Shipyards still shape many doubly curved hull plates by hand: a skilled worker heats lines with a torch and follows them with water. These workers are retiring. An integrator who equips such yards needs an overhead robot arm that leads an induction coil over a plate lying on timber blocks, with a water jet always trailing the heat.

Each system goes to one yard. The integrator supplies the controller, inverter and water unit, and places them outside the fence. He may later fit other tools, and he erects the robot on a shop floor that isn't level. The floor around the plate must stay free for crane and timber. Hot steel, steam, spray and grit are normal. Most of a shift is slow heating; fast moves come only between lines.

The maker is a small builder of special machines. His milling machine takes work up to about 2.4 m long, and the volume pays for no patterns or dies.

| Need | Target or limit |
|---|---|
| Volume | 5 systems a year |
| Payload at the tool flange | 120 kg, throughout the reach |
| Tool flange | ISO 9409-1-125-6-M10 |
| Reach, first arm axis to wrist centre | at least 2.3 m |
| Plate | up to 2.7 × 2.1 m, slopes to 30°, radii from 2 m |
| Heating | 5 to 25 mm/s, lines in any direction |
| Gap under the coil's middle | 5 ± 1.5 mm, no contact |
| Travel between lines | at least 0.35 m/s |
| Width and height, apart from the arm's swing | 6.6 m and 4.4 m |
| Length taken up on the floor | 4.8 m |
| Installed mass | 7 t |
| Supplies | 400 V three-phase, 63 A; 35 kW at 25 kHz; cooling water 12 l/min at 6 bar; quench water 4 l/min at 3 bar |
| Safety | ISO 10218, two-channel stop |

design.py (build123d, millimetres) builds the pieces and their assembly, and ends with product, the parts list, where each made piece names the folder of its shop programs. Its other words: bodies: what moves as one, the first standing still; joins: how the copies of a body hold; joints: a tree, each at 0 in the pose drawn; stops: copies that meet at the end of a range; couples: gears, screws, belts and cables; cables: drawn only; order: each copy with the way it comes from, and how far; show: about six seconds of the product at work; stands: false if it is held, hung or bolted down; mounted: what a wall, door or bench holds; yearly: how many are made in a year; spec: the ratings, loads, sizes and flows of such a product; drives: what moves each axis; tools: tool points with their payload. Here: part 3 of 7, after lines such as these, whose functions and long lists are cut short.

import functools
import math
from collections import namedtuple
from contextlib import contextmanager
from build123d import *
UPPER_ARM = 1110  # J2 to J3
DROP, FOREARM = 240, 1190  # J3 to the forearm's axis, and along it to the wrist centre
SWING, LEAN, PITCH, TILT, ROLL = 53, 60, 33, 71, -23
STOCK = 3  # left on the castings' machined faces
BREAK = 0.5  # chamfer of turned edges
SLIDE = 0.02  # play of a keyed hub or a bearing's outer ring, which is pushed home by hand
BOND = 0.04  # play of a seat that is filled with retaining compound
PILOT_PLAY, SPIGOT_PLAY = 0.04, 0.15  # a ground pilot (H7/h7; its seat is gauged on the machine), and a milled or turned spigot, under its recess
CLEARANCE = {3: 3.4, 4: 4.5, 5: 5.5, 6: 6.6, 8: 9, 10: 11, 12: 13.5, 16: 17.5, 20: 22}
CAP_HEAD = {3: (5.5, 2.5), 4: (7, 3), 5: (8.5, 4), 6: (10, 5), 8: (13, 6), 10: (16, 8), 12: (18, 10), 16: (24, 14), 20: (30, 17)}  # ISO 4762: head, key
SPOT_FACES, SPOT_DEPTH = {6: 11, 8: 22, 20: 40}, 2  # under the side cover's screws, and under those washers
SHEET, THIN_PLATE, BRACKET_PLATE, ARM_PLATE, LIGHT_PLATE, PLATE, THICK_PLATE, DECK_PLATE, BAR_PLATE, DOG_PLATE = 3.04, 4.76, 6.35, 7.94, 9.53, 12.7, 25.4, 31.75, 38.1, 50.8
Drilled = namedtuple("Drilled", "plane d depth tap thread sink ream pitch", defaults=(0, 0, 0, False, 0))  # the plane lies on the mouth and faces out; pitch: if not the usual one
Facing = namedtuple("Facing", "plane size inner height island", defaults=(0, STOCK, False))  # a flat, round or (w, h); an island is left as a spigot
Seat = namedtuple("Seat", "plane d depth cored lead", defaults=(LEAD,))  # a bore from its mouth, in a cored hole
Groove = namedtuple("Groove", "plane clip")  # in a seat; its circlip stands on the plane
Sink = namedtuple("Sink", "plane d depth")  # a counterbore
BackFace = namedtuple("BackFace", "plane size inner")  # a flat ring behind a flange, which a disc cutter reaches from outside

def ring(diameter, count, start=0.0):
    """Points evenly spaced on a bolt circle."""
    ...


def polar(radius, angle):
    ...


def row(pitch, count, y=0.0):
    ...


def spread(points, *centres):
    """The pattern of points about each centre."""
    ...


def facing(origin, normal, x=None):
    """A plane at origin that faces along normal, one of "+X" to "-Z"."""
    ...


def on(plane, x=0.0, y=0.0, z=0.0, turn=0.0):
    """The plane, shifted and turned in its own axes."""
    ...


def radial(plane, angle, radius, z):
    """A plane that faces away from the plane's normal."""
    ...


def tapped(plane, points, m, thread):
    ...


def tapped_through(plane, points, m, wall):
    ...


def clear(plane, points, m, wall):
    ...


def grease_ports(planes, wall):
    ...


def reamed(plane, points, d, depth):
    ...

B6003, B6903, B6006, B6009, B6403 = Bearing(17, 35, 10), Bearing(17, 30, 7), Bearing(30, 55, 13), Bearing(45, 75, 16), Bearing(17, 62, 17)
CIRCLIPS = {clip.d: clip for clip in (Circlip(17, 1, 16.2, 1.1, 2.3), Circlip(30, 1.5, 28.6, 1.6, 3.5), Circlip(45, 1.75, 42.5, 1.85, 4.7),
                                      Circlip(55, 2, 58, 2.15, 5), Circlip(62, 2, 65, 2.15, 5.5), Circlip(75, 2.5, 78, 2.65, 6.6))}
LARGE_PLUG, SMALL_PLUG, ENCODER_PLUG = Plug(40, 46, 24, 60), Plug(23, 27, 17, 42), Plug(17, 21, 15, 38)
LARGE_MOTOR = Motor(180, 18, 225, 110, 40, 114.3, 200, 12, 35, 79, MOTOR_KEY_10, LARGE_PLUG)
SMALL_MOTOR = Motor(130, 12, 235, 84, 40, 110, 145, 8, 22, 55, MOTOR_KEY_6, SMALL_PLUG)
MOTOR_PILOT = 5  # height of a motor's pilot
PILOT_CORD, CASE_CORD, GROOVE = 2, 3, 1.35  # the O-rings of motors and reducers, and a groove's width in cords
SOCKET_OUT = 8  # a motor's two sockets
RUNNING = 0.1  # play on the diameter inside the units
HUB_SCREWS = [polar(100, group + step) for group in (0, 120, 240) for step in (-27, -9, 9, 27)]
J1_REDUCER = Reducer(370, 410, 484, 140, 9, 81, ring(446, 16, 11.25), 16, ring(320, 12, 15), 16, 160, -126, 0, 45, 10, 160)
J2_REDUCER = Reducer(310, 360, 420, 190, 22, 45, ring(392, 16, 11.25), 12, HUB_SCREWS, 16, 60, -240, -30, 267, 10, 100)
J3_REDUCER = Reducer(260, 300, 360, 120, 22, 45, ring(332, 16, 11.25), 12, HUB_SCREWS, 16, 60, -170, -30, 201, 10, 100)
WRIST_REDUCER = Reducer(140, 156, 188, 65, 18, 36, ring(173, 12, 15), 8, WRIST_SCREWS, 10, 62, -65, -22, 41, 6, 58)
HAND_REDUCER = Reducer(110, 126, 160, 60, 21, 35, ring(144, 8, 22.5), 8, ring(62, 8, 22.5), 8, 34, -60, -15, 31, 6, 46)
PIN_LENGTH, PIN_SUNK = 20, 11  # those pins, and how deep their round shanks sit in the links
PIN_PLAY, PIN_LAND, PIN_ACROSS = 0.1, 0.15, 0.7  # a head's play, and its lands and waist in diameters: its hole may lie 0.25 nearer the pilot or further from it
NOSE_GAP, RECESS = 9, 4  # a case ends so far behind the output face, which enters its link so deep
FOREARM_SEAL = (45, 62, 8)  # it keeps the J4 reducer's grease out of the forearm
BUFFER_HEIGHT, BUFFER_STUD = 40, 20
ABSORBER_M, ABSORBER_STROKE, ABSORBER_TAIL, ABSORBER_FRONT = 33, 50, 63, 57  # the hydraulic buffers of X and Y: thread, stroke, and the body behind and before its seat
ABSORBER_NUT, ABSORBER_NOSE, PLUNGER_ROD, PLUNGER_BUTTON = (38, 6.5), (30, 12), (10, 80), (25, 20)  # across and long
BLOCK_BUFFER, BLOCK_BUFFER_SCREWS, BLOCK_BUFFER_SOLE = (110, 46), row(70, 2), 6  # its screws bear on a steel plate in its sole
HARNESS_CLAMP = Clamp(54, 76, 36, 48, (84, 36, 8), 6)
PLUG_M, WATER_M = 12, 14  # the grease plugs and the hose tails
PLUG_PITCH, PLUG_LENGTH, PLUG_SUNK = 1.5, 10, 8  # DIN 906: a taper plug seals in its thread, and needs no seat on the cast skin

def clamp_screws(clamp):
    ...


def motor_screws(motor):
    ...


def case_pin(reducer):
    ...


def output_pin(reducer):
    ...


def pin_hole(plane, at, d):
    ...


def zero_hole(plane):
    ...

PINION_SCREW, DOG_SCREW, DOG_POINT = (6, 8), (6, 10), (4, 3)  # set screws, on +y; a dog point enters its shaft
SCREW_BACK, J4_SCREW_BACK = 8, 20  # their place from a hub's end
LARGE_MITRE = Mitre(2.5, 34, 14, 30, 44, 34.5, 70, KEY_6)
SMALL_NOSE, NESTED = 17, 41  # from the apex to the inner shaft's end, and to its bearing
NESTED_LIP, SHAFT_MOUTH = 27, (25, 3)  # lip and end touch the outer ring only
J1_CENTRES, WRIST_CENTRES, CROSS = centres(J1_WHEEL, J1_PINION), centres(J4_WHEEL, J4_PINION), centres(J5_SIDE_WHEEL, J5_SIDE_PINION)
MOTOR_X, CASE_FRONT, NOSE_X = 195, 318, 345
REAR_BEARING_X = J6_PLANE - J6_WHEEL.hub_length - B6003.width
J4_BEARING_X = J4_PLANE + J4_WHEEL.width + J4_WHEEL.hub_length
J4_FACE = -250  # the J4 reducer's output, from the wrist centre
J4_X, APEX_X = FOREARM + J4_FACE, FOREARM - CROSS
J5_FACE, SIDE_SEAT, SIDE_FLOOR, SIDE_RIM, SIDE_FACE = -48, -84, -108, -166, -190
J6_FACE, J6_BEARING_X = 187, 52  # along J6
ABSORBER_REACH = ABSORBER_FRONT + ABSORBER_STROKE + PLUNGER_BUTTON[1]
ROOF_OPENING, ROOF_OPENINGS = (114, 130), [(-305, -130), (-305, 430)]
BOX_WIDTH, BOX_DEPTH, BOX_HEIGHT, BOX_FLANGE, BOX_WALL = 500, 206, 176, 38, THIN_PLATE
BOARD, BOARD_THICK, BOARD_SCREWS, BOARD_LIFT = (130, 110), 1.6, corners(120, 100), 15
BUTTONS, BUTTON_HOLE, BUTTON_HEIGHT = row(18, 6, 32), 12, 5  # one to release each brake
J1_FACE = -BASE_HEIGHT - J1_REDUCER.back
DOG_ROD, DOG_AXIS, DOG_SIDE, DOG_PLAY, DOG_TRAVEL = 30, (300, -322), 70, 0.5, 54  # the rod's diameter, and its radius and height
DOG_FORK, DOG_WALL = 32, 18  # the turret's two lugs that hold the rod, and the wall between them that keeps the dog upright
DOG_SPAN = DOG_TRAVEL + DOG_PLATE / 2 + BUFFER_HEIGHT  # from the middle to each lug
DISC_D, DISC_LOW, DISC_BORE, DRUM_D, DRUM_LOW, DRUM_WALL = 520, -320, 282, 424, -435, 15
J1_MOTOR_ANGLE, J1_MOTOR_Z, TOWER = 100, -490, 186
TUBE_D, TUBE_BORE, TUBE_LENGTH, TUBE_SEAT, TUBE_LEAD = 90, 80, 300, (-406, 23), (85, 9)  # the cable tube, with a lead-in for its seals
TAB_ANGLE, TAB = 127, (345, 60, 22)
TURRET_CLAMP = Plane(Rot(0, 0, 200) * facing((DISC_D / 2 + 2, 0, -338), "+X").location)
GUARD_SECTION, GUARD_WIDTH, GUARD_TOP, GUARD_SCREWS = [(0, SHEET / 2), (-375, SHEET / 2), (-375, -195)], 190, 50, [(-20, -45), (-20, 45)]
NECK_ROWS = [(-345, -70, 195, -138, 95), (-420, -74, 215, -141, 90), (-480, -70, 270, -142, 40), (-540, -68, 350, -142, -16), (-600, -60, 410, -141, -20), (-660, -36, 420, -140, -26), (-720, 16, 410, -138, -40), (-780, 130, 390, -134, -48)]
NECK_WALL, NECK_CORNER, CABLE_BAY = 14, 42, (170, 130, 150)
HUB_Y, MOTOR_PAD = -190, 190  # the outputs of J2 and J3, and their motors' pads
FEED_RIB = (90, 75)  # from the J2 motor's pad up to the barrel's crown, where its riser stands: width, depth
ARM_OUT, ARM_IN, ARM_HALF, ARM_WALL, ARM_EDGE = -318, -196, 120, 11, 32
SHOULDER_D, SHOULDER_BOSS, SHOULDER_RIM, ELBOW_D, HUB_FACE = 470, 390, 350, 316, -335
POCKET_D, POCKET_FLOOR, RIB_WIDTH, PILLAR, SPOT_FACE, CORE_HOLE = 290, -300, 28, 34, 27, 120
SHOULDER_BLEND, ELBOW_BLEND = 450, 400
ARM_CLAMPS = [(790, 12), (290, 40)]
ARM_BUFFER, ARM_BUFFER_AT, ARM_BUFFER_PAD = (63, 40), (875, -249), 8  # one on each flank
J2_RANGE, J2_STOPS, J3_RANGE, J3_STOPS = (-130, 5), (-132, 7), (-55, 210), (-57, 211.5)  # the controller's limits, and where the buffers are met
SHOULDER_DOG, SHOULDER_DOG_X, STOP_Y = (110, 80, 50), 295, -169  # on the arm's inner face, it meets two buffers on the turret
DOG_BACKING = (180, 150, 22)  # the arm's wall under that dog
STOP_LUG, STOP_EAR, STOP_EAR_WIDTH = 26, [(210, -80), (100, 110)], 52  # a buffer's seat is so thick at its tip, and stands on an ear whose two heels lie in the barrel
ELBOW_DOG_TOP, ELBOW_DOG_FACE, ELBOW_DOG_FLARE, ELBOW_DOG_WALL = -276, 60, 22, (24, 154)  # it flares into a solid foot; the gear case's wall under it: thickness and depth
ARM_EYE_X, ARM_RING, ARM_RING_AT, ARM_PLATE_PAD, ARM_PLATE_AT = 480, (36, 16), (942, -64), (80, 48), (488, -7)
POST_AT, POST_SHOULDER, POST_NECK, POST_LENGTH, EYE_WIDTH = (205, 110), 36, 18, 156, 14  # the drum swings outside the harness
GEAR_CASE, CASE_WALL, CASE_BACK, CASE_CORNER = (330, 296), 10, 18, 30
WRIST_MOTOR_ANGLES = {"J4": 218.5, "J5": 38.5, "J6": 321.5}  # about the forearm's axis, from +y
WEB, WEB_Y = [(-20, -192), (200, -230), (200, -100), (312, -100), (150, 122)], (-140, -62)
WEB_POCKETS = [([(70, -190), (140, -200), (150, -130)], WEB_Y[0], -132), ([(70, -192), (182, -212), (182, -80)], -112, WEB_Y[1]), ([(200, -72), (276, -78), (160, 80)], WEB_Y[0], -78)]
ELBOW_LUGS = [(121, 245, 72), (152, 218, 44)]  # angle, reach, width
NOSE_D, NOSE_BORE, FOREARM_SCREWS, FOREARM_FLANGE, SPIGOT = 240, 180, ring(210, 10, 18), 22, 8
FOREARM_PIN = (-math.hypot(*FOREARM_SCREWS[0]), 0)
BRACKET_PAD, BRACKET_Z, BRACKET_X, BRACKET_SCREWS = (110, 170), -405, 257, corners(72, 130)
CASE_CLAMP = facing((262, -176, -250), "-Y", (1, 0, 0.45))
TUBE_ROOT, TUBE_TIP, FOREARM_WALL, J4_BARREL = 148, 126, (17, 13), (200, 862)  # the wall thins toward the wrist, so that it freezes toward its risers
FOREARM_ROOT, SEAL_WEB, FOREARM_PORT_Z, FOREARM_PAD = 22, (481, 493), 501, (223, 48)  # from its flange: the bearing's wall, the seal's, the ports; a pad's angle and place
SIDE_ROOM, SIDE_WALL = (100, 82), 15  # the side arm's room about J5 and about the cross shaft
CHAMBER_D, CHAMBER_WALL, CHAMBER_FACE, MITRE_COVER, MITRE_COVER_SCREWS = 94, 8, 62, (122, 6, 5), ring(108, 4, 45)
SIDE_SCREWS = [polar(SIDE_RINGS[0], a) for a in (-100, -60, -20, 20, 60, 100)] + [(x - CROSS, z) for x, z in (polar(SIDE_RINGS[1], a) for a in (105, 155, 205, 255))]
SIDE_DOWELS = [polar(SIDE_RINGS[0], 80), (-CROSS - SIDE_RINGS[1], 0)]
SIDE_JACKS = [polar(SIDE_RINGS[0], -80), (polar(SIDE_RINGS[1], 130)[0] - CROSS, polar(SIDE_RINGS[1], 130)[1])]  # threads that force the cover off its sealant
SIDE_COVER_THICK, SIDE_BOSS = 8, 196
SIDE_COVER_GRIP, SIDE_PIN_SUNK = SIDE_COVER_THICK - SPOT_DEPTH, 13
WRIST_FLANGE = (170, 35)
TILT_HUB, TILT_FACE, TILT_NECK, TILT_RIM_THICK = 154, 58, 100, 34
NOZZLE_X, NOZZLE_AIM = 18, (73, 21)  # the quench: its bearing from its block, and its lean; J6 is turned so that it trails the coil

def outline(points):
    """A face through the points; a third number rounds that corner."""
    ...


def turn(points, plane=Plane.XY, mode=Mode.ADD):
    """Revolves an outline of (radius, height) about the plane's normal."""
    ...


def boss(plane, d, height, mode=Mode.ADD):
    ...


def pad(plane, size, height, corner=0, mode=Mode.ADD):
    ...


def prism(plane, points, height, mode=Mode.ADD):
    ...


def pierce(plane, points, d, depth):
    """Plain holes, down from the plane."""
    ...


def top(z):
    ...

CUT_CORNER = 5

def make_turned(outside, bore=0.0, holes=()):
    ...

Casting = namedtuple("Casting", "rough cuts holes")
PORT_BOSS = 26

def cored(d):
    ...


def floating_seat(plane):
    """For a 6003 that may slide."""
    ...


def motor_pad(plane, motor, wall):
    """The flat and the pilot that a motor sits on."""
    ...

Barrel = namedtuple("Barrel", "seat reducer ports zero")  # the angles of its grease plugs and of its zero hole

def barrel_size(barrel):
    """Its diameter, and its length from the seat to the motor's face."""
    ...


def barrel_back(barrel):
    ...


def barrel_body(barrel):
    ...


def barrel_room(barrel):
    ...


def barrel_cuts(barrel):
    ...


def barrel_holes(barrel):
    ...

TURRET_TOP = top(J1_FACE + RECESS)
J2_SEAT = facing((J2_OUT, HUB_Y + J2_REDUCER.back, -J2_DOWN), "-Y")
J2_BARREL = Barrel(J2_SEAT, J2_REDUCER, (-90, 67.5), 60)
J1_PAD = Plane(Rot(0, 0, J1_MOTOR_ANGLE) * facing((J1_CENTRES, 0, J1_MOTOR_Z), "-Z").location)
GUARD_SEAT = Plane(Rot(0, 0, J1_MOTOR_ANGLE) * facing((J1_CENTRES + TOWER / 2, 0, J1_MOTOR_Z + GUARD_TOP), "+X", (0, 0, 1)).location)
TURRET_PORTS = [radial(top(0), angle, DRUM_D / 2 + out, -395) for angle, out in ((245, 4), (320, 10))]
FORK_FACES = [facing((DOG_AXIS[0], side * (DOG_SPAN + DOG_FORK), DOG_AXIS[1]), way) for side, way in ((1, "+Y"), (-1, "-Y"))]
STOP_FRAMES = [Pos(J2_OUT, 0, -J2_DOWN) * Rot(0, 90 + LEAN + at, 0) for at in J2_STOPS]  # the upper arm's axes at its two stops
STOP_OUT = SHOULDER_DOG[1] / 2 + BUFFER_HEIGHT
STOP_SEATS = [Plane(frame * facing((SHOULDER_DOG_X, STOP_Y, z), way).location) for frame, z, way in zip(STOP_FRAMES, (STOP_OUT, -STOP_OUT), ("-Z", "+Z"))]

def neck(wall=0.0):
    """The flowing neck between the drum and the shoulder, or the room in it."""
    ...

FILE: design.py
def rough_turret():
    with BuildPart() as room:
        add(neck(NECK_WALL))
        pad(on(top(DRUM_LOW - CABLE_BAY[2]), 50 - CABLE_BAY[0] / 2), CABLE_BAY[:2], CABLE_BAY[2] + 20, 40)
        boss(top(DRUM_LOW), 2 * DISC_D, 200, Mode.SUBTRACT)
        boss(top(NECK_ROWS[-1][0] - 1), 2 * DISC_D, NECK_WALL + 1, Mode.SUBTRACT)
        boss(J2_SEAT.offset(-200), barrel_size(J2_BARREL)[0] + 4, 300, Mode.SUBTRACT)
    with BuildPart() as turret:
        turn([(0, J1_FACE + RECESS + STOCK), (DISC_D / 2, J1_FACE + RECESS + STOCK), (DISC_D / 2, DISC_LOW, 8), (DRUM_D / 2, DISC_LOW, 20), (DRUM_D / 2, DRUM_LOW, 12), (0, DRUM_LOW)])
        pad(J1_PAD.offset(J1_MOTOR_Z - DISC_LOW - 10), (TOWER, TOWER), DISC_LOW - J1_MOTOR_Z + 10 + STOCK, 20)
        add(neck())
        barrel_body(J2_BARREL)
        crown = barrel_size(J2_BARREL)[0] / 2 + 1
        pad(on(barrel_back(J2_BARREL), 0, -crown / 2, -FEED_RIB[1] - STOCK), (FEED_RIB[0], crown), FEED_RIB[1], 8)
        tab = [(DISC_D / 2 - 40, -TAB[1]), (TAB[0], -TAB[1] / 2, 10), (TAB[0], TAB[1] / 2, 10), (DISC_D / 2 - 40, TAB[1])]
        prism(on(top(DISC_LOW + 2), turn=TAB_ANGLE), tab, TAB[2])
        pad(TURRET_CLAMP.offset(-60), (96, 44), 60, 8)
        for port in TURRET_PORTS:
            boss(port.offset(-18), 32, 18)
        (out, level), half = DOG_AXIS, DOG_SIDE / 2
        for face in FORK_FACES:
            pad(on(face, -55, 0, -DOG_FORK), (DOG_SIDE + 110, DOG_SIDE), DOG_FORK, half - 1)
        wall, back = out - half - 2, DRUM_D / 2
        prism(facing((0, DOG_SPAN + 1, 0), "-Y"), [(back, level + half), (wall, level + half), (wall, level - half), (wall - DOG_WALL, level - half), (back, DISC_LOW + 2)], 2 * DOG_SPAN + 2)
        (heel, _), (tip, _) = spread(row(BLOCK_BUFFER[0] + 6, 2), (SHOULDER_DOG_X, 0))
        for frame, side in zip(STOP_FRAMES, (1, -1)):
            root = Plane(frame * facing((0, J2_SEAT.origin.Y + 2, side * STOP_OUT), "-Y").location)
            nose, (front, rear) = [(tip, 0), (tip, side * STOP_LUG, 12)], [(x, side * z) for x, z in STOP_EAR]
            prism(root, [(heel, 0), *nose, (heel - 20, side * (STOP_LUG + 42), 12)], J2_SEAT.origin.Y - 2 - ARM_IN)
            prism(root.offset(-STOP_EAR_WIDTH), [front, *nose, rear], STOP_EAR_WIDTH)
        add(room.part, mode=Mode.SUBTRACT)
        for face in FORK_FACES:
            pierce(face, [(0, 0)], cored(DOG_ROD), DOG_FORK)
        barrel_room(J2_BARREL)
        tube_top, gear_floor = TUBE_SEAT[0], DRUM_LOW + DRUM_WALL
        turn([(0, 0), (DISC_BORE / 2, 0), (DISC_BORE / 2, DISC_LOW), (DRUM_D / 2 - DRUM_WALL, DISC_LOW, 6), (DRUM_D / 2 - DRUM_WALL, gear_floor, 6), (58, gear_floor, 6), (58, tube_top),
              (TUBE_BORE / 2, tube_top), (TUBE_BORE / 2, DRUM_LOW - 1), (0, DRUM_LOW - 1)], mode=Mode.SUBTRACT)
        pilot, deep = cored(LARGE_MOTOR.pilot) / 2, J1_MOTOR_Z - DISC_LOW + 4
        turn([(0, STOCK), (pilot, STOCK), (pilot, -11), (76, -11), (76, deep), (0, deep)], J1_PAD, Mode.SUBTRACT)
    return turret.part


TURRET_CASTING = Casting(
    rough_turret,
    [Facing(TURRET_TOP, DISC_D + 6, DISC_BORE), Seat(TURRET_TOP, J1_REDUCER.output, RECESS, DISC_BORE), Seat(top(TUBE_SEAT[0]), TUBE_D + BOND, TUBE_SEAT[1], TUBE_BORE),
     *barrel_cuts(J2_BARREL), *motor_pad(J1_PAD, LARGE_MOTOR, 12), *[Seat(face, DOG_ROD + SPIGOT_PLAY, DOG_FORK + 1, cored(DOG_ROD)) for face in FORK_FACES]],
    [*tapped(top(J1_FACE), J1_REDUCER.output_holes, 16, 24), *barrel_holes(J2_BARREL), *tapped(J1_PAD, motor_screws(LARGE_MOTOR), 12, 21),
     *tapped(GUARD_SEAT, GUARD_SCREWS, 8, 16), *tapped(TURRET_CLAMP, clamp_screws(HARNESS_CLAMP), 6, 15), *grease_ports(TURRET_PORTS, DRUM_WALL + 10),
     *[h for seat in STOP_SEATS for h in tapped(seat, BLOCK_BUFFER_SCREWS, 8, 16)], *clear(on(top(DISC_LOW + 2), turn=TAB_ANGLE).offset(TAB[2]), [(TAB[0] - 32, 0)], 20, TAB[2]),
     *pin_hole(top(J1_FACE), output_pin(J1_REDUCER), J1_REDUCER.pin), *zero_hole(radial(top(0), 270, DISC_D / 2, J1_FACE - 12))])


# ---------------------------------------------------------------- Upper arm

HUBS = [facing((x, HUB_Y, 0), "-Y") for x in (0, UPPER_ARM)]  # on the reducers' outputs, facing the pockets
HUB_DEPTH, POCKET_Z = HUB_Y - HUB_FACE, HUB_Y - POCKET_FLOOR
HUB_RIMS = [facing((x, HUB_Y + RECESS, 0), "+Y") for x in (0, UPPER_ARM)]
ARM_CLAMP_SEATS = [facing((x, ARM_OUT, z), "-Y") for x, z in ARM_CLAMPS]
ARM_BUFFER_SEATS = [facing((*ARM_BUFFER_AT, side * (ARM_HALF + ARM_BUFFER_PAD)), way) for side, way in ((1, "+Z"), (-1, "-Z"))]
ARM_EYE = facing((ARM_EYE_X, (ARM_OUT + ARM_IN) / 2, ARM_HALF), "+Z")  # for a lifting eye
ARM_FACE = facing((0, ARM_OUT, 0), "-Y")
ARM_END_PAD = facing((UPPER_ARM + ELBOW_D / 2 + 3, -265, 0), "+X")
POST_SEAT = on(HUBS[0], *POST_AT, HUB_DEPTH)


def arm_body(wall=0.0):
    """The beam and its two discs, or the room in them."""
    with BuildPart() as body:
        with BuildSketch(facing((0, ARM_IN - wall, 0), "-Y")) as side:
            Circle(SHOULDER_D / 2 - wall)
            with Locations((UPPER_ARM, 0)):
                Circle(ELBOW_D / 2 - 8 - wall)
            Rectangle(UPPER_ARM, 2 * (ARM_HALF - wall), align=(Align.MIN, Align.CENTER))
            for blend, near in ((SHOULDER_BLEND, 0), (ELBOW_BLEND, UPPER_ARM)):
                waist = side.vertices().filter_by(lambda v: abs(abs(v.Y) - ARM_HALF + wall) < 0.01)
                fillet(waist.sort_by_distance((near, 0))[:2], blend + wall)
        extrude(amount=ARM_IN - ARM_OUT - 2 * wall)
        fillet(body.faces().sort_by(Axis.Y)[0].edges(), ARM_EDGE - wall)
        fillet(body.faces().sort_by(Axis.Y)[-1].edges(), 16 - wall)
    return body.part


def rough_upper_arm():
    with BuildPart() as room:
        add(arm_body(ARM_WALL))
        for hub in HUBS:
            boss(hub.offset(POCKET_Z - 12), POCKET_D + 2 * ARM_WALL, HUB_DEPTH, Mode.SUBTRACT)
            boss(hub.offset(-10), POCKET_D - 20, 28, Mode.SUBTRACT)
            with BuildSketch(hub):
                for group in (0, 120, 240):
                    SlotArc(CenterArc((0, 0), 100, group - 27, 54, mode=Mode.PRIVATE), PILLAR)
            extrude(amount=POCKET_Z, mode=Mode.SUBTRACT)
            boss(hub.offset(-10), CORE_HOLE, 40)
        for seat in (POST_SEAT, ARM_EYE):
            boss(seat.offset(-42), 38, 42, Mode.SUBTRACT)
        pad(facing((SHOULDER_DOG_X, ARM_IN, 0), "-Y"), DOG_BACKING[:2], DOG_BACKING[2], 30, Mode.SUBTRACT)
        pad(facing((UPPER_ARM / 2, ARM_IN + 1, 0), "-Y"), (220, 90), 2 * ARM_WALL, 44)
    with BuildPart() as arm:
        add(arm_body())
        turn([(0, -RECESS - STOCK), (SHOULDER_RIM / 2, -RECESS - STOCK), (SHOULDER_BOSS / 2, 12), (SHOULDER_BOSS / 2, HUB_DEPTH, 8), (0, HUB_DEPTH)], HUBS[0])
        turn([(0, -RECESS - STOCK), (ELBOW_D / 2, -RECESS - STOCK), (ELBOW_D / 2, HUB_DEPTH, 5), (0, HUB_DEPTH)], HUBS[1])
        pad(ARM_END_PAD.offset(-12), (84, 70), 12, 6)
        for seat in ARM_BUFFER_SEATS:
            boss(seat.offset(-12), ARM_BUFFER[0] + 6, 12)
        boss(POST_SEAT.offset(-30), POST_SHOULDER + 10, 30)
        pad(facing((SHOULDER_DOG_X, ARM_IN - 2, 0), "+Y"), SHOULDER_DOG[:2], SHOULDER_DOG[2] + 2, 6)
        pad(on(ARM_FACE, *ARM_PLATE_AT, -1), ARM_PLATE_PAD, 3, 4)
        turn([(ARM_RING[1] / 2, -1), (ARM_RING[0] / 2, -1), (ARM_RING[0] / 2, 5, 2), (ARM_RING[1] / 2, 5)], on(ARM_FACE, *ARM_RING_AT))
        add(room.part, mode=Mode.SUBTRACT)
        for hub in HUBS:
            with BuildSketch(hub.offset(POCKET_Z + STOCK)) as pockets:
                Circle(POCKET_D / 2)
                with PolarLocations(0, 3, 60):
                    Rectangle(POCKET_D, RIB_WIDTH, align=(Align.MIN, Align.CENTER), mode=Mode.SUBTRACT)
                fillet(pockets.vertices().filter_by(lambda v: math.hypot(v.X, v.Y) < RIB_WIDTH), 30)
                fillet(pockets.vertices().filter_by(lambda v: math.hypot(v.X, v.Y) > POCKET_D / 2 - 1), 12)
            extrude(amount=HUB_DEPTH, mode=Mode.SUBTRACT)
            boss(hub.offset(HUB_DEPTH - 5), POCKET_D + 2, 6, Mode.SUBTRACT)
            boss(hub.offset(HUB_DEPTH - 6), RIB_WIDTH + 4, 5)
    return arm.part


UPPER_ARM_CASTING = Casting(
    rough_upper_arm,
    [*[cut for rim, d, reducer in zip(HUB_RIMS, (SHOULDER_RIM, ELBOW_D), (J2_REDUCER, J3_REDUCER)) for cut in (Facing(rim, d + 10, CORE_HOLE), Seat(rim, reducer.output, RECESS, CORE_HOLE))],
     *[Facing(on(hub, *p, POCKET_Z), SPOT_FACE) for hub in HUBS for p in HUB_SCREWS]],
    [*[h for hub in HUBS for h in clear(hub.offset(POCKET_Z), HUB_SCREWS, 16, POCKET_Z)],
     *[h for seat in ARM_CLAMP_SEATS for h in tapped_through(seat, clamp_screws(HARNESS_CLAMP), 6, ARM_WALL)],
     *[h for seat in ARM_BUFFER_SEATS for h in tapped_through(seat, [(0, 0)], 10, ARM_WALL + 12)], *tapped(POST_SEAT, [(0, 0)], 12, 25), *tapped(ARM_EYE, [(0, 0)], 16, 28),
     *tapped(ARM_END_PAD, [(13, 22)], 12, 12), *tapped(ARM_END_PAD, [(-16, -12)], 6, 10),
     *[h for rim, reducer in zip(HUB_RIMS, (J2_REDUCER, J3_REDUCER)) for h in pin_hole(rim.offset(-RECESS), output_pin(reducer), reducer.pin)],
     *zero_hole(radial(HUBS[0], 150, SHOULDER_D / 2, 40)), *zero_hole(radial(HUBS[1], -90, ELBOW_D / 2, 20))])


# ---------------------------------------------------------------- Elbow housing

J3_SEAT = facing((0, HUB_Y + J3_REDUCER.back, 0), "-Y")
J3_BARREL = Barrel(J3_SEAT, J3_REDUCER, (67.5, 202.5), 180)
CASE_AXIS = facing((0, 0, -DROP), "+X")  # along the forearm, from J3
NOSE_FACE = CASE_AXIS.offset(NOSE_X)
WRIST_MOTOR_PADS = {axis: facing((MOTOR_X, polar(WRIST_CENTRES, a)[0], polar(WRIST_CENTRES, a)[1] - DROP), "-X") for axis, a in WRIST_MOTOR_ANGLES.items()}
BRACKET_SEAT = facing((BRACKET_X, 0, BRACKET_Z), "-Z")
CASE_PORTS = [facing((260, GEAR_CASE[0] / 2 + 4, -DROP), "+Y"), facing((260, -GEAR_CASE[0] / 2 - 4, -DROP - 90), "-Y")]
CASE_SIDE = facing((0, -GEAR_CASE[0] / 2, 0), "-Y")
REAR_SEAT = CASE_AXIS.offset(REAR_BEARING_X + B6003.width)
LUG_FACES = [on(J3_SEAT, *polar(reach - width / 2, angle), -5, angle) for angle, reach, width in ELBOW_LUGS]


def elbow_dog():
    """Its outline on the gear case's side: two of its faces lie where the arm's buffers stand at the stops of J3."""
    x, z = ARM_BUFFER_AT[0] - UPPER_ARM, ARM_HALF + ARM_BUFFER_PAD + ARM_BUFFER[1]
    ends = [Vector(x + side * way * ELBOW_DOG_FACE / 2, 0, side * z).rotate(Axis.Y, 90 + LEAN - PITCH - at) for at, side in zip(J3_STOPS, (1, -1)) for way in (-1, 1)]
    return CASE_SIDE.location * outline([(p.X, p.Z, 4) for p in ends])


def rough_elbow_housing():
    web_face = facing((0, WEB_Y[1], 0), "-Y")
    with BuildPart() as web:
        prism(web_face, WEB, WEB_Y[1] - WEB_Y[0])
        for pocket, near, far in WEB_POCKETS:
            prism(facing((0, far, 0), "-Y"), [(*p, 8) for p in pocket], far - near, Mode.SUBTRACT)
    sole = offset(elbow_dog(), ELBOW_DOG_FLARE)
    with BuildPart() as foot:
        loft([sole.face(), (Pos(0, -ELBOW_DOG_FLARE) * elbow_dog()).face()], ruled=True)
        extrude(sole, WEB_Y[0] + 1 - CASE_SIDE.origin.Y, (0, 1, 0))
        pad(WRIST_MOTOR_PADS["J4"], (SMALL_MOTOR.square + 24, SMALL_MOTOR.square + 24), MOTOR_X, mode=Mode.SUBTRACT)
    with BuildPart() as room:
        floor, length = CASE_AXIS.offset(MOTOR_X + CASE_BACK), CASE_FRONT - CASE_WALL - MOTOR_X - CASE_BACK
        pad(floor, [side - 2 * CASE_WALL for side in GEAR_CASE], length, CASE_CORNER - CASE_WALL)
        pad(on(floor, -GEAR_CASE[0] / 2, GEAR_CASE[1] / 2), [2 * side for side in ELBOW_DOG_WALL], length, 20, Mode.SUBTRACT)
    with BuildPart() as housing:
        pad(CASE_AXIS.offset(MOTOR_X + 2), GEAR_CASE, CASE_FRONT - MOTOR_X - 2, CASE_CORNER)
        fillet(housing.faces().sort_by(Axis.X)[-1].edges(), 14)
        boss(CASE_AXIS.offset(CASE_FRONT - 1), NOSE_D, NOSE_X - CASE_FRONT + 1 + STOCK)
        for seat in WRIST_MOTOR_PADS.values():
            pad(seat.offset(-6), (SMALL_MOTOR.square + 2, SMALL_MOTOR.square + 2), 6 + STOCK, 20)
        pad(BRACKET_SEAT.offset(-24), BRACKET_PAD, 24, 8)
        pad(CASE_CLAMP.offset(-16), (92, 42), 16, 8)
        for port in CASE_PORTS:
            boss(port.offset(-8), 32, 8)
        extrude(elbow_dog(), CASE_SIDE.origin.Y - ELBOW_DOG_TOP, CASE_SIDE.z_dir)
        add(foot.part)
        add(web.part)
        barrel_body(J3_BARREL)
        for face, (_, reach, width) in zip(LUG_FACES, ELBOW_LUGS):
            pad(on(face, -20, 0, -40), (width + 40, width), 40, 10)
        barrel_room(J3_BARREL)
        add(room.part, mode=Mode.SUBTRACT)
        boss(NOSE_FACE.offset(-50), cored(NOSE_BORE), 60, Mode.SUBTRACT)
        boss(REAR_SEAT.offset(-B6003.width), B6003.outside + 15, B6003.width)
        for seat in WRIST_MOTOR_PADS.values():
            pierce(seat.offset(STOCK), [(0, 0)], cored(SMALL_MOTOR.pilot), CASE_BACK + 2 * STOCK)
    return housing.part


ELBOW_CASTING = Casting(
    rough_elbow_housing,
    [*barrel_cuts(J3_BARREL), *[cut for seat in WRIST_MOTOR_PADS.values() for cut in motor_pad(seat, SMALL_MOTOR, CASE_BACK + 1)],
     Facing(NOSE_FACE, NOSE_D + 6, cored(NOSE_BORE)), Seat(NOSE_FACE, NOSE_BORE, NOSE_X - CASE_FRONT + CASE_WALL + 1, cored(NOSE_BORE)),
     *floating_seat(REAR_SEAT)],
    [*barrel_holes(J3_BARREL), *[h for seat in WRIST_MOTOR_PADS.values() for h in tapped_through(seat, motor_screws(SMALL_MOTOR), 8, CASE_BACK)],
     *tapped(NOSE_FACE, FOREARM_SCREWS, 10, 27), *pin_hole(NOSE_FACE, FOREARM_PIN, 10), *tapped(BRACKET_SEAT, BRACKET_SCREWS, 10, 16), *tapped(CASE_CLAMP, clamp_screws(HARNESS_CLAMP), 6, 14),
     *grease_ports(CASE_PORTS, CASE_WALL + 4), *clear(LUG_FACES[0], [(0, 0)], 16, 40)])


# ---------------------------------------------------------------- Forearm, along z from the elbow housing's nose

TIP_FACE, BARREL_BACK = top(J4_X - WRIST_REDUCER.back - NOSE_X), facing((0, 0, J4_BARREL[1] - NOSE_X), "-Z")
ROOT_FACE, SPIGOT_END = facing((0, 0, 0), "-Z"), facing((0, 0, -SPIGOT), "-Z")
J4_SEAT_DEPTH = WRIST_REDUCER.length - WRIST_REDUCER.back + 2
J4_GROOVE = Groove(facing((0, 0, J4_BEARING_X - NOSE_X), "-Z"), CIRCLIPS[B6009.outside])
FOREARM_PORTS = [radial(top(0), angle, TUBE_TIP / 2 + 15, FOREARM_PORT_Z) for angle in (90, 270)]
SEAL_HOLE, BACK_FACES = 52, (186, 156)  # the inner diameters of the two flats that its screws bear on


def rough_forearm():
    tip, back, root, end = TIP_FACE.origin.Z, BARREL_BACK.origin.Z, TUBE_ROOT / 2, TUBE_TIP / 2
    seat, nose = cored(WRIST_REDUCER.body) / 2, NOSE_BORE / 2 + STOCK
    with BuildPart() as forearm:
        turn([(0, -SPIGOT - STOCK), (nose, -SPIGOT - STOCK), (nose, -STOCK), (NOSE_D / 2, -STOCK), (NOSE_D / 2, FOREARM_FLANGE + STOCK, 2), (root + 15, FOREARM_FLANGE + STOCK), (root, FOREARM_FLANGE + 60, 120),
              (end, back - 70, 90), (end + 14, back - STOCK), (J4_BARREL[0] / 2, back - STOCK, 2), (J4_BARREL[0] / 2, tip + STOCK), (0, tip + STOCK)])
        for port in FOREARM_PORTS:
            boss(port.offset(-12), PORT_BOSS - 2, 12)
        pad(radial(top(0), FOREARM_PAD[0], root, FOREARM_PAD[1]), (30, 22), 14, 4)
        turn([(0, tip + STOCK), (seat, tip + STOCK), (seat, tip - J4_SEAT_DEPTH), (end + 2, tip - J4_SEAT_DEPTH), (end - 5, SEAL_WEB[1], 4), (SEAL_HOLE / 2, SEAL_WEB[1]), (SEAL_HOLE / 2, SEAL_WEB[0]), (end - 7, SEAL_WEB[0], 4),
              (end - FOREARM_WALL[1], back - 70, 90), (root - FOREARM_WALL[0], FOREARM_FLANGE + 60), (root - FOREARM_WALL[0], FOREARM_ROOT, 10), (33, FOREARM_ROOT), (33, -SPIGOT - STOCK), (0, -SPIGOT - STOCK)], mode=Mode.SUBTRACT)
    return forearm.part


FOREARM_CASTING = Casting(
    rough_forearm,
    [Facing(ROOT_FACE, NOSE_D + 6, NOSE_BORE - SPIGOT_PLAY, SPIGOT + STOCK, True), Seat(SPIGOT_END, B6009.outside + SLIDE, J4_BEARING_X + B6009.width - NOSE_X + SPIGOT, 66), J4_GROOVE,
     Facing(TIP_FACE, J4_BARREL[0] + 6, cored(WRIST_REDUCER.body)), Seat(TIP_FACE, WRIST_REDUCER.body, J4_SEAT_DEPTH - 0.5, cored(WRIST_REDUCER.body)), Seat(top(SEAL_WEB[1]), *FOREARM_SEAL[1:], SEAL_HOLE),
     BackFace(top(FOREARM_FLANGE), NOSE_D + 6, BACK_FACES[0]), BackFace(BARREL_BACK, J4_BARREL[0] + 6, BACK_FACES[1])],
    [*clear(ROOT_FACE, FOREARM_SCREWS, 10, FOREARM_FLANGE), *clear(TIP_FACE, WRIST_REDUCER.case_holes, 8, TIP_FACE.origin.Z - BARREL_BACK.origin.Z), *grease_ports(FOREARM_PORTS, 19),
     *reamed(ROOT_FACE, [FOREARM_PIN], 10, PIN_SUNK), *pin_hole(TIP_FACE, case_pin(WRIST_REDUCER), WRIST_REDUCER.pin), *zero_hole(radial(TIP_FACE, 90, J4_BARREL[0] / 2, -15))])


# ---------------------------------------------------------------- Wrist housing, side cover and tilt housing


def across(y, x=0.0, side="-Y"):
    return facing((x, y, 0), side)


def side_outline(extra):
    """The side arm's outline, so much outside its room."""
    large, small = (r + extra for r in SIDE_ROOM)
    angle = math.degrees(math.acos((small - large) / CROSS))
    (x0, y0), (x1, y1) = polar(large, angle), polar(small, angle)
    with BuildSketch() as sketch:
        with BuildLine():
            ThreePointArc((x0, -y0), (large, 0), (x0, y0))
            Line((x0, y0), (x1 - CROSS, y1))
            ThreePointArc((x1 - CROSS, y1), (-CROSS - small, 0), (x1 - CROSS, -y1))
            Line((x1 - CROSS, -y1), (x0, -y0))
        make_face()
    return sketch.sketch


WRIST_RIM, CHAMBER_TOP = facing((J4_FACE - RECESS, 0, 0), "-X"), across(CHAMBER_FACE, -CROSS, "+Y")
SIDE_SPAN = (CROSS + sum(SIDE_ROOM) + 2 * SIDE_WALL + 10, 2 * (SIDE_ROOM[0] + SIDE_WALL) + 10)
SIDE_MIDDLE = (SIDE_ROOM[0] - SIDE_ROOM[1] - CROSS) / 2
CHAMBER_ROOM, CHAMBER_FLOOR, BEARING_LIP = CHAMBER_D / 2 + 1.5, -54, 48
J5_CASE_SEAT = across(SIDE_FLOOR + SPOT_DEPTH)
CROSS_SEAT, CROSS_GROOVE = across(SIDE_FLOOR - 6, -CROSS), Groove(across(SIDE_FLOOR, -CROSS), CIRCLIPS[B6006.outside])
# The cross mitre's set screw goes in through this port.
CHAMBER_PORT = radial(across(0, -CROSS), 90 + 180 / LARGE_MITRE.teeth, CHAMBER_D / 2 + CHAMBER_WALL + 3, LARGE_MITRE.end - SCREW_BACK)

def rough_wrist_housing():
    with BuildPart() as housing:
        extrude(across(SIDE_SEAT).location * side_outline(SIDE_WALL), SIDE_SEAT - SIDE_RIM + STOCK, (0, -1, 0))
        fillet(housing.faces().sort_by(Axis.Y)[-1].edges(), 10)
        boss(across(SIDE_SEAT - 1, 0, "+Y"), WRIST_REDUCER.flange + 2, 1 + STOCK)
        outside, rim, thick = CHAMBER_D / 2 + CHAMBER_WALL, WRIST_FLANGE[0] / 2, WRIST_FLANGE[1]
        turn([(0, STOCK), (MITRE_COVER[0] / 2, STOCK), (MITRE_COVER[0] / 2, -18), (outside, -26), (outside, SIDE_SEAT - CHAMBER_FACE - 1), (0, SIDE_SEAT - CHAMBER_FACE - 1)], CHAMBER_TOP)
        turn([(0, STOCK), (rim, STOCK), (rim, -thick, 5), (outside + 3, -thick, 10), (outside - 2, J4_FACE + CROSS - RECESS), (0, J4_FACE + CROSS - RECESS)], WRIST_RIM)
        boss(CHAMBER_PORT.offset(-8), PORT_BOSS, 8)
        extrude(across(SIDE_FLOOR).location * side_outline(0), 100, (0, -1, 0), mode=Mode.SUBTRACT)
        boss(CROSS_SEAT.offset(-8), B6006.outside + 17, 8)
        boss(across(SIDE_SEAT + STOCK), cored(WRIST_REDUCER.body), 40, Mode.SUBTRACT)
        turn([(0, STOCK), (cored(CHAMBER_D) / 2, STOCK), (cored(CHAMBER_D) / 2, -10), (CHAMBER_ROOM, -10), (CHAMBER_ROOM, CHAMBER_FLOOR - CHAMBER_FACE), (BEARING_LIP / 2, CHAMBER_FLOOR - CHAMBER_FACE),
              (BEARING_LIP / 2, -200), (0, -200)], CHAMBER_TOP, Mode.SUBTRACT)
        pierce(WRIST_RIM.offset(STOCK), [(0, 0)], CHAMBER_D - 2, STOCK + RECESS - J4_FACE - CROSS)
    return housing.part


WRIST_CASTING = Casting(
    rough_wrist_housing,
    [Facing(WRIST_RIM, WRIST_FLANGE[0] + 6, CHAMBER_D - 2), Seat(WRIST_RIM, WRIST_REDUCER.output, RECESS, CHAMBER_D - 2),
     Facing(CHAMBER_TOP, MITRE_COVER[0] + 2, cored(CHAMBER_D)), Seat(CHAMBER_TOP, CHAMBER_D, 11, cored(CHAMBER_D)),
     Facing(across(SIDE_SEAT, 0, "+Y"), WRIST_REDUCER.flange + 4, cored(WRIST_REDUCER.body)), Seat(across(SIDE_SEAT, 0, "+Y"), WRIST_REDUCER.body, SIDE_SEAT - SIDE_FLOOR + 1, cored(WRIST_REDUCER.body)),
     Facing(across(SIDE_RIM, SIDE_MIDDLE), SIDE_SPAN), Seat(CROSS_SEAT, B6006.outside + SLIDE, -LARGE_MITRE.end - CROSS_SEAT.origin.Y, BEARING_LIP), CROSS_GROOVE,
     *[Facing(on(J5_CASE_SEAT, *p), SPOT_FACES[8], height=SPOT_DEPTH) for p in WRIST_REDUCER.case_holes]],
    [*tapped(WRIST_RIM.offset(-RECESS), WRIST_REDUCER.output_holes, 10, 24), *tapped(CHAMBER_TOP, MITRE_COVER_SCREWS, 5, 13), *clear(across(SIDE_FLOOR), WRIST_REDUCER.case_holes, 8, SIDE_SEAT - SIDE_FLOOR),
     *tapped(across(SIDE_RIM), SIDE_SCREWS, 6, 16), *reamed(across(SIDE_RIM), SIDE_DOWELS, 6, 15),
     *grease_ports([CHAMBER_PORT], CHAMBER_D / 2 + CHAMBER_WALL + 3 - BEARING_LIP / 2), *pin_hole(WRIST_RIM.offset(-RECESS), output_pin(WRIST_REDUCER), WRIST_REDUCER.pin),
     *reamed(across(SIDE_FLOOR), [case_pin(WRIST_REDUCER)], WRIST_REDUCER.pin, SIDE_SEAT - SIDE_FLOOR + 2),
     *zero_hole(facing((J4_FACE + 12, 0, WRIST_FLANGE[0] / 2), "+Z")), *zero_hole(facing((0, SIDE_FLOOR + 6, SIDE_ROOM[0] + SIDE_WALL), "+Z"))])

COVER_PORTS = [across(SIDE_FACE, 50), across(SIDE_RIM - 12, -CROSS - 55)]


def rough_side_cover():
    rise = SIDE_RIM - SIDE_FACE
    with BuildPart() as cover:
        extrude(across(SIDE_RIM + STOCK).location * side_outline(SIDE_WALL), SIDE_COVER_THICK + STOCK, (0, -1, 0))
        turn([(0, 1), (SIDE_BOSS / 2, 1), (SIDE_BOSS / 2 - 2, rise, 8), (0, rise)], across(SIDE_RIM))
        turn([(0, 1), (32, 1), (30, rise - 4, 6), (0, rise - 4)], across(SIDE_RIM, -CROSS))
        boss(COVER_PORTS[1].offset(-6), PORT_BOSS, 6)
        turn([(28, -STOCK), (SIDE_BOSS / 2 - 10, -STOCK), (SIDE_BOSS / 2 - 12, rise - 10, 5), (29, rise - 10, 5)], across(SIDE_RIM), Mode.SUBTRACT)
    return cover.part


SIDE_COVER_CASTING = Casting(
    rough_side_cover,
    [Facing(across(SIDE_RIM, SIDE_MIDDLE, "+Y"), SIDE_SPAN), *[cut for x in (0, -CROSS) for cut in floating_seat(across(SIDE_RIM, x, "+Y"))],
     *[Sink(on(across(SIDE_RIM - SIDE_COVER_THICK), *p), SPOT_FACES[6], SPOT_DEPTH) for p in SIDE_SCREWS]],
    [*clear(across(SIDE_RIM - SIDE_COVER_GRIP), SIDE_SCREWS, 6, SIDE_COVER_GRIP), *reamed(across(SIDE_RIM - SIDE_COVER_THICK), SIDE_DOWELS, 6, SIDE_COVER_THICK + 3),
     *tapped_through(across(SIDE_RIM - SIDE_COVER_THICK), SIDE_JACKS, 6, SIDE_COVER_THICK), *grease_ports(COVER_PORTS, 12)])

TILT_RIM, TILT_TOP, J6_SEAT = across(J5_FACE - RECESS), across(TILT_FACE, 0, "+Y"), facing((J6_FACE - HAND_REDUCER.back, 0, 0), "+X")
J6_SEAT_DEPTH, J6_BEARING_FACE = HAND_REDUCER.length - HAND_REDUCER.back + 2, facing((J6_BEARING_X + B6403.width + 7, 0, 0), "+X")
J6_GROOVE = Groove(facing((J6_BEARING_X + B6403.width, 0, 0), "+X"), CIRCLIPS[B6403.outside])
TILT_FLOOR, HUB_HOLE = 15, cored(NESTED_LIP)  # from the J5 reducer's output to the mitres' room, and the hole in that floor
TILT_PORTS = [facing((92, 0, side * (TILT_NECK / 2 + 11)), way) for side, way in ((1, "+Z"), (-1, "-Z"))]


def rough_tilt_housing():
    hub, neck, rim, width, length = TILT_HUB / 2, TILT_NECK / 2, HAND_REDUCER.flange / 2, TILT_FACE - J5_FACE + RECESS, J6_SEAT.origin.X
    with BuildPart() as housing:
        turn([(0, STOCK), (MITRE_COVER[0] / 2, STOCK), (MITRE_COVER[0] / 2 + 1, -4), (hub, -22, 20), (hub, -width - STOCK), (0, -width - STOCK)], TILT_TOP)
        turn([(0, STOCK), (rim, STOCK), (rim, -TILT_RIM_THICK, 6), (neck + 8, -50, 16), (neck, -70, 40), (neck, 30 - length), (0, 30 - length)], J6_SEAT)
        for port in TILT_PORTS:
            boss(port.offset(-16), PORT_BOSS, 16)
        floor, mouth = J5_FACE + TILT_FLOOR - TILT_FACE, cored(CHAMBER_D) / 2
        turn([(0, STOCK), (mouth, STOCK), (mouth, -10), (CHAMBER_ROOM, -10), (CHAMBER_ROOM, floor), (HUB_HOLE / 2, floor), (HUB_HOLE / 2, -width - STOCK), (0, -width - STOCK)], TILT_TOP, Mode.SUBTRACT)
        seat, step = cored(HAND_REDUCER.body) / 2, J6_BEARING_FACE.origin.X - length
        turn([(0, STOCK), (seat, STOCK), (seat, -J6_SEAT_DEPTH), (seat - 12, -J6_SEAT_DEPTH), (neck - 10, -50), (neck - 10, step), (28, step), (28, 20 - length), (0, 20 - length)], J6_SEAT, Mode.SUBTRACT)
    return housing.part


TILT_CASTING = Casting(
    rough_tilt_housing,
    [Facing(TILT_RIM, TILT_HUB + 2, HUB_HOLE), Seat(TILT_RIM, WRIST_REDUCER.output, RECESS, HUB_HOLE),
     Seat(across(J5_FACE), B6903.outside + SLIDE, B6903.width, HUB_HOLE), Seat(across(-NESTED), NESTED_LIP, TILT_FLOOR - B6903.width + 1, HUB_HOLE, 0),
     Facing(TILT_TOP, MITRE_COVER[0] + 6, cored(CHAMBER_D)), Seat(TILT_TOP, CHAMBER_D, 11, cored(CHAMBER_D)),
     Facing(J6_SEAT, HAND_REDUCER.flange + 6, cored(HAND_REDUCER.body)), Seat(J6_SEAT, HAND_REDUCER.body, J6_SEAT_DEPTH - 0.5, cored(HAND_REDUCER.body)),
     Seat(J6_BEARING_FACE, B6403.outside + SLIDE, J6_BEARING_FACE.origin.X - J6_BEARING_X, 56), J6_GROOVE],
    [*tapped(across(J5_FACE), WRIST_REDUCER.output_holes, 10, 24), *tapped(TILT_TOP, MITRE_COVER_SCREWS, 5, 13), *tapped(J6_SEAT, HAND_REDUCER.case_holes, 8, 23), *grease_ports(TILT_PORTS, 21),
     *pin_hole(across(J5_FACE), output_pin(WRIST_REDUCER), WRIST_REDUCER.pin), *pin_hole(J6_SEAT, case_pin(HAND_REDUCER), HAND_REDUCER.pin),
     *zero_hole(facing((0, J5_FACE + 13, TILT_HUB / 2), "+Z")), *zero_hole(radial(J6_SEAT, 90, HAND_REDUCER.flange / 2, -15))])


# ================================================================ Standard parts


def hexagon(plane, flats, height, mode=Mode.ADD):
    with BuildSketch(plane) as sketch:
        RegularPolygon(flats / 2, 6, major_radius=False)
    extrude(sketch.sketch, height, plane.z_dir, mode=mode)


def shank(m, length):
    return [(0, -length), (m / 2 - 0.6, -length), (m / 2, 0.6 - length)]


def make_cap_screw(m, length):
    head, key = CAP_HEAD[m]
    with BuildPart() as screw:
        turn([*shank(m, length), (m / 2, 0), (head / 2, 0), (head / 2, 0.9 * m), (head / 2 - 0.09 * m, m), (0, m)])
        hexagon(top(0.45 * m), key, m, Mode.SUBTRACT)
    return screw.part


def make_countersunk_screw(m, length):
    with BuildPart() as screw:
        turn([*shank(m, length), (m / 2, -0.62 * m), (1.12 * m, 0), (0, 0)])
        hexagon(top(-0.44 * m), 0.6 * m, m, Mode.SUBTRACT)
    return screw.part


def make_set_screw(m, length):
    with BuildPart() as screw:
        turn([*shank(m, length), (m / 2, 0), (0, 0)])
        hexagon(top(-0.39 * length), m / 2, m, Mode.SUBTRACT)
    return screw.part


def make_dog_screw():
    (m, length), (point, reach) = DOG_SCREW, DOG_POINT
    with BuildPart() as screw:
        turn([(0, -length), (point / 2, -length), (point / 2, reach - length), (m / 2, reach + 1 - length), (m / 2, 0), (0, 0)])
        hexagon(top(-3.5), m / 2, m, Mode.SUBTRACT)
    return screw.part


def make_circlip(clip):
    """As it sits in its groove, with its eyes on -x."""
    r, wide = clip.groove / 2, clip.wide if clip.groove < clip.d else -clip.wide
    eye = r + 0.75 * wide
    with BuildPart() as part:
        with BuildSketch():
            Circle(max(r, r + wide))
            Circle(min(r, r + wide), mode=Mode.SUBTRACT)
            with Locations(*[polar(eye, 180 + side * math.degrees(0.8 * clip.wide / eye)) for side in (-1, 1)]):
                Circle(0.55 * clip.wide)
                Circle(0.22 * clip.wide, mode=Mode.SUBTRACT)
            Rectangle(clip.d, 0.7 * clip.wide, align=(Align.MAX, Align.CENTER), mode=Mode.SUBTRACT)
        extrude(amount=clip.thick)
    return part.part


def make_nut(m, flats, height):
    with BuildPart() as nut:
        hexagon(top(0), flats, height)
        boss(top(0), m, height, Mode.SUBTRACT)
    return nut.part


def make_dowel(d, length):
    return make_turned([(0.4 * d, 0), (d / 2, 0.1 * d), (d / 2, length - 0.1 * d), (0.4 * d, length)])


def make_diamond_pin(d, length=PIN_LENGTH, sunk=PIN_SUNK):
    """Its head bears on two lands, at +y and -y, and is relieved along x."""
    r, land = (d - PIN_PLAY) / 2, PIN_LAND * d / 2
    reach = math.sqrt(r**2 - land**2)
    relief = [(land, d), (land, reach), (PIN_ACROSS * d / 2, 0), (land, -reach), (land, -d), (d, -d), (d, d)]
    with BuildPart() as pin:
        turn([(0, 0), (0.4 * d, 0), (d / 2, 0.1 * d), (d / 2, sunk), (r, sunk), (r, length - 0.2 * d), (0.4 * d, length), (0, length)])
        for angle in (0, 180):
            prism(on(top(sunk), turn=angle), relief, length, Mode.SUBTRACT)
    return pin.part


def make_key(key):
    with BuildPart() as bar:
        with BuildSketch():
            SlotOverall(key.length, key.w)
        extrude(amount=key.h)
    return bar.part


def make_grease_plug():
    with BuildPart() as plug:
        turn([*shank(PLUG_M, PLUG_SUNK), (PLUG_M / 2, PLUG_LENGTH - PLUG_SUNK), (0, PLUG_LENGTH - PLUG_SUNK)])
        hexagon(top(-3), 6, 7, Mode.SUBTRACT)
    return plug.part


def make_buffer(d, height, m=10):
    return make_turned([*shank(m, BUFFER_STUD)[1:], (m / 2, 0), (d / 2, 0), (d / 2, height - 5, 3), (d / 2 - 5, height)])


def make_absorber():
    """The hydraulic buffer's body, with its lock nut, which stands on z = 0."""
    r, (nose, length), (rod, rod_length) = ABSORBER_M / 2, ABSORBER_NOSE, PLUNGER_ROD
    with BuildPart() as body:
        turn([*shank(ABSORBER_M, ABSORBER_TAIL), (r, ABSORBER_FRONT - length), (nose / 2, ABSORBER_FRONT - length), (nose / 2, ABSORBER_FRONT), (0, ABSORBER_FRONT)])
        hexagon(top(0), *ABSORBER_NUT)
        pierce(top(ABSORBER_FRONT), [(0, 0)], rod, rod_length)
    return body.part


def make_plunger():
    (rod, length), (button, height) = PLUNGER_ROD, PLUNGER_BUTTON
    neck = ABSORBER_REACH - height
    return make_turned([(rod / 2, neck - length), (rod / 2, neck), (button / 2, neck), (button / 2, ABSORBER_REACH - BREAK), (button / 2 - BREAK, ABSORBER_REACH)])


def make_block_buffer():
    with BuildPart() as buffer:
        pad(top(0), BLOCK_BUFFER, BUFFER_HEIGHT, 4)
        fillet(buffer.faces().sort_by(Axis.Z)[-1].edges(), 2)
        pierce(top(BUFFER_HEIGHT), BLOCK_BUFFER_SCREWS, CAP_HEAD[8][0] + 2, BUFFER_HEIGHT - BLOCK_BUFFER_SOLE)
        pierce(top(BLOCK_BUFFER_SOLE), BLOCK_BUFFER_SCREWS, CLEARANCE[8], BLOCK_BUFFER_SOLE)
    return buffer.part


def race(bearing):
    return bearing.bore + 0.32 * (bearing.outside - bearing.bore)


def raceway(bearing, play=0.0):
    """The inner ring's outer line, with the groove that the balls run in."""
    r, middle, ball = race(bearing) / 2 + play, bearing.width / 2, 0.08 * (bearing.outside - bearing.bore)
    return [(r, middle - ball + play), (r - ball / 2, middle - ball / 2 + play), (r - ball / 2, middle + ball / 2 - play), (r, middle + ball - play)]


def make_inner_ring(bearing):
    return make_turned([(race(bearing) / 2, 0), *raceway(bearing), (race(bearing) / 2, bearing.width)], bearing.bore)


def make_outer_ring(bearing):
    """With its balls and shields."""
    inner, land, outer, width = (race(bearing) + RUNNING) / 2, bearing.outside / 2 - 0.16 * (bearing.outside - bearing.bore), bearing.outside / 2, bearing.width
    with BuildPart() as part:
        turn([(inner, 0.3), (land, 0.3), (land, 0), (outer, 0), (outer, width), (land, width), (land, width - 0.3), (inner, width - 0.3), *raceway(bearing, RUNNING / 2)[::-1]])
    return part.part


def make_shaft_seal(shaft, seat, width):
    """Its back lies on z = 0."""
    r, room = shaft / 2, (seat - shaft) / 2
    case = [(0.93, 0), (1, 0.1), (1, 0.9), (0.93, 1), (0.76, 1), (0.72, 0.95), (0.72, 0.28)]
    lip = [(0.3, 0.28), (0.3, 0.5), (0.41, 0.66), (0.36, 0.88), (0.23, 0.95), (0, 0.72), (0.2, 0.28), (0.22, 0)]
    with BuildPart() as seal:
        turn([(r + a * room, b * width) for a, b in case] + [(r + a * width, b * width) for a, b in lip])
    return seal.part


def make_hose_barb():
    with BuildPart() as barb:
        turn([(0, -9), (WATER_M / 2, -9), (WATER_M / 2, 0), (5, 0), (5, 12), (5.8, 12), (5, 20), (5.8, 20), (5, 28), (0, 28)])
        hexagon(top(0), 19, 6)
        boss(top(-9), 7.5, 37, Mode.SUBTRACT)
    return barb.part


def make_nozzle():
    """A flat jet in a ball that a nut locks."""
    jet = Plane(Pos(0, 0, 14) * Rot(0, 0, NOZZLE_AIM[0]) * Rot(0, NOZZLE_AIM[1], 0))
    with BuildPart() as nozzle:
        turn([(0, -9), (WATER_M / 2, -9), (WATER_M / 2, 0), (9, 0), (9, 20, 5), (0, 20)])
        hexagon(top(0), 19, 8)
        turn([(0, 0), (5, 0), (5, 22), (3, 26), (0, 26)], jet)
        boss(top(-9), 7.5, 25, Mode.SUBTRACT)
        boss(jet, 2.4, 26, Mode.SUBTRACT)
    return nozzle.part


Gland = namedtuple("Gland", "root cord z")  # an O-ring's groove: its floor's diameter, the cord and its middle


def motor_gland(motor):
    return Gland(round(motor.pilot - 1.5 * PILOT_CORD), PILOT_CORD, MOTOR_PILOT / 2)


def reducer_gland(reducer):
    return Gland(reducer.body - 1.6 * CASE_CORD, CASE_CORD, -reducer.back - 2 * CASE_CORD)


def groove(gland):
    r, half = gland.root / 2, GROOVE * gland.cord / 2
    turn([(r, gland.z - half), (r + gland.cord, gland.z - half), (r + gland.cord, gland.z + half), (r, gland.z + half)], mode=Mode.SUBTRACT)


def make_o_ring(gland):
    """As it lies in its groove, before the seat squeezes it by a fifth."""
    with BuildPart() as seal:
        with Locations((0, 0, gland.z)):
            Torus((gland.root + gland.cord) / 2, gland.cord / 2)
    return seal.part


def make_cable_bush():
    """It lines an end of the cable tube."""
    r = TUBE_BORE / 2
    with BuildPart() as bush:
        turn([(r - 2, -16), (r - 0.5, -16), (r + 0.3, -13), (r + 0.3, 0), (r + 4, 0), (r + 4, 4, 2), (r - 2, 4, 3)])
    return bush.part


def make_edge_trim():
    """It lines an opening of the roof, whose top lies at z = 0."""
    with BuildPart() as trim:
        for z, height, extra in ((0, 2, 5), (-PLATE, PLATE, 0), (-PLATE - 2, 2, 1)):
            pad(top(z), [side + 2 * extra for side in ROOF_OPENING], height, CUT_CORNER + extra)
        pad(top(-PLATE - 2), [side - 6 for side in ROOF_OPENING], PLATE + 4, CUT_CORNER, Mode.SUBTRACT)
    return trim.part


def make_button_cap():
    """A diaphragm in the box's wall, with a stem down to the board's button."""
    r, tip = BUTTON_HOLE / 2, BUTTON_HEIGHT + 0.5 - BOARD_LIFT - BOX_WALL
    with BuildPart() as cap:
        turn([(0, 1.5), (r + 1.5, 1.5, 1), (r + 1.5, 0), (r, 0), (r, -BOX_WALL), (r + 0.6, -BOX_WALL), (r - 0.3, -BOX_WALL - 1.4), (r - 1.5, -BOX_WALL - 1.4), (r - 1.5, 0.6), (2, 0.6), (2, tip), (0, tip)])
    return cap.part


# ================================================================ Servo motors: the flange's face lies at z = 0, the sockets on +y


def motor_room(motor):
    return 0.76 * motor.square


def motor_sockets(motor):
    """The power socket and the encoder's: each one's face and its plug."""
    sockets = (motor.square, 45 - motor.length, motor.plug), (motor.cap, -motor.length - motor.cap_length / 2, ENCODER_PLUG)
    return [(facing((0, side / 2 + SOCKET_OUT, z), "+Y"), plug) for side, z, plug in sockets]


def socket_thread(socket):
    face, plug = socket
    return [Drilled(face, plug.thread, SOCKET_OUT, plug.thread, SOCKET_OUT - 1)]


def socket_boss(socket):
    face, plug = socket
    boss(face.offset(-SOCKET_OUT - 6), plug.d + 4, SOCKET_OUT + 6)
    pierce(face, [(0, 0)], plug.thread, SOCKET_OUT)


def make_motor_case(motor):
    side, room, flute = motor.square, motor_room(motor) / 2, 0.145 * motor.square
    with BuildPart() as case:
        with BuildSketch(top(-motor.length)) as section:
            Rectangle(side, side)
            with Locations(*ring(motor.pcd + 2 * flute - CAP_HEAD[motor.m][0] - 3, 4, 45)):
                Circle(flute, mode=Mode.SUBTRACT)
        extrude(section.sketch, motor.length - motor.flange)
        pad(top(-motor.flange), (side, side), motor.flange, 0.08 * side)
        boss(top(0), motor.pilot - PILOT_PLAY, MOTOR_PILOT)
        groove(motor_gland(motor))
        for way, x in (("+X", side / 2 - 3), ("-X", 3 - side / 2)):
            for y in (-0.17 * side, 0.17 * side):
                pad(facing((x, y, -0.42 * motor.length), way), (0.16 * side, 0.5 * motor.length), 4, 3, Mode.SUBTRACT)
        socket_boss(motor_sockets(motor)[0])
        journal = (motor.shaft + 5 + RUNNING) / 2
        turn([(0, MOTOR_PILOT), (journal, MOTOR_PILOT), (journal, -motor.flange - 4), (room, -motor.flange - 4), (room, 10 - motor.length), (journal, 10 - motor.length), (journal, -motor.length), (0, -motor.length)], mode=Mode.SUBTRACT)
        pierce(top(0), motor_screws(motor), CLEARANCE[motor.m], motor.flange)
    return case.part


def make_stator(motor):
    with BuildPart() as stator:
        inner, outer, front, back = 0.23 * motor.square, motor_room(motor) / 2, -motor.flange - 8, -0.72 * motor.length
        turn([(inner + 5, front), (outer - 4, front), (outer - 4, front - 14), (outer, front - 14), (outer, back + 14), (outer - 4, back + 14), (outer - 4, back), (inner + 5, back), (inner + 5, back + 14), (inner, back + 14), (inner, front - 14), (inner + 5, front - 14)])
    return stator.part


def make_brake(motor):
    return make_turned([(motor_room(motor) / 2, 10 - motor.length), (motor_room(motor) / 2, -0.76 * motor.length)], motor.shaft + 6)


def make_encoder(motor):
    back = -motor.length - motor.cap_length
    with BuildPart() as encoder:
        turn([(0, back), (motor.cap / 2, back, 8), (motor.cap / 2, -motor.length - 8), (motor.cap / 2 + 5, -motor.length - 3), (motor.cap / 2 + 5, -motor.length), (6, -motor.length), (6, back + 12), (0, back + 12)])
        socket_boss(motor_sockets(motor)[1])
    return encoder.part


def key_middle(length, key):
    return length - 5 - key.length / 2
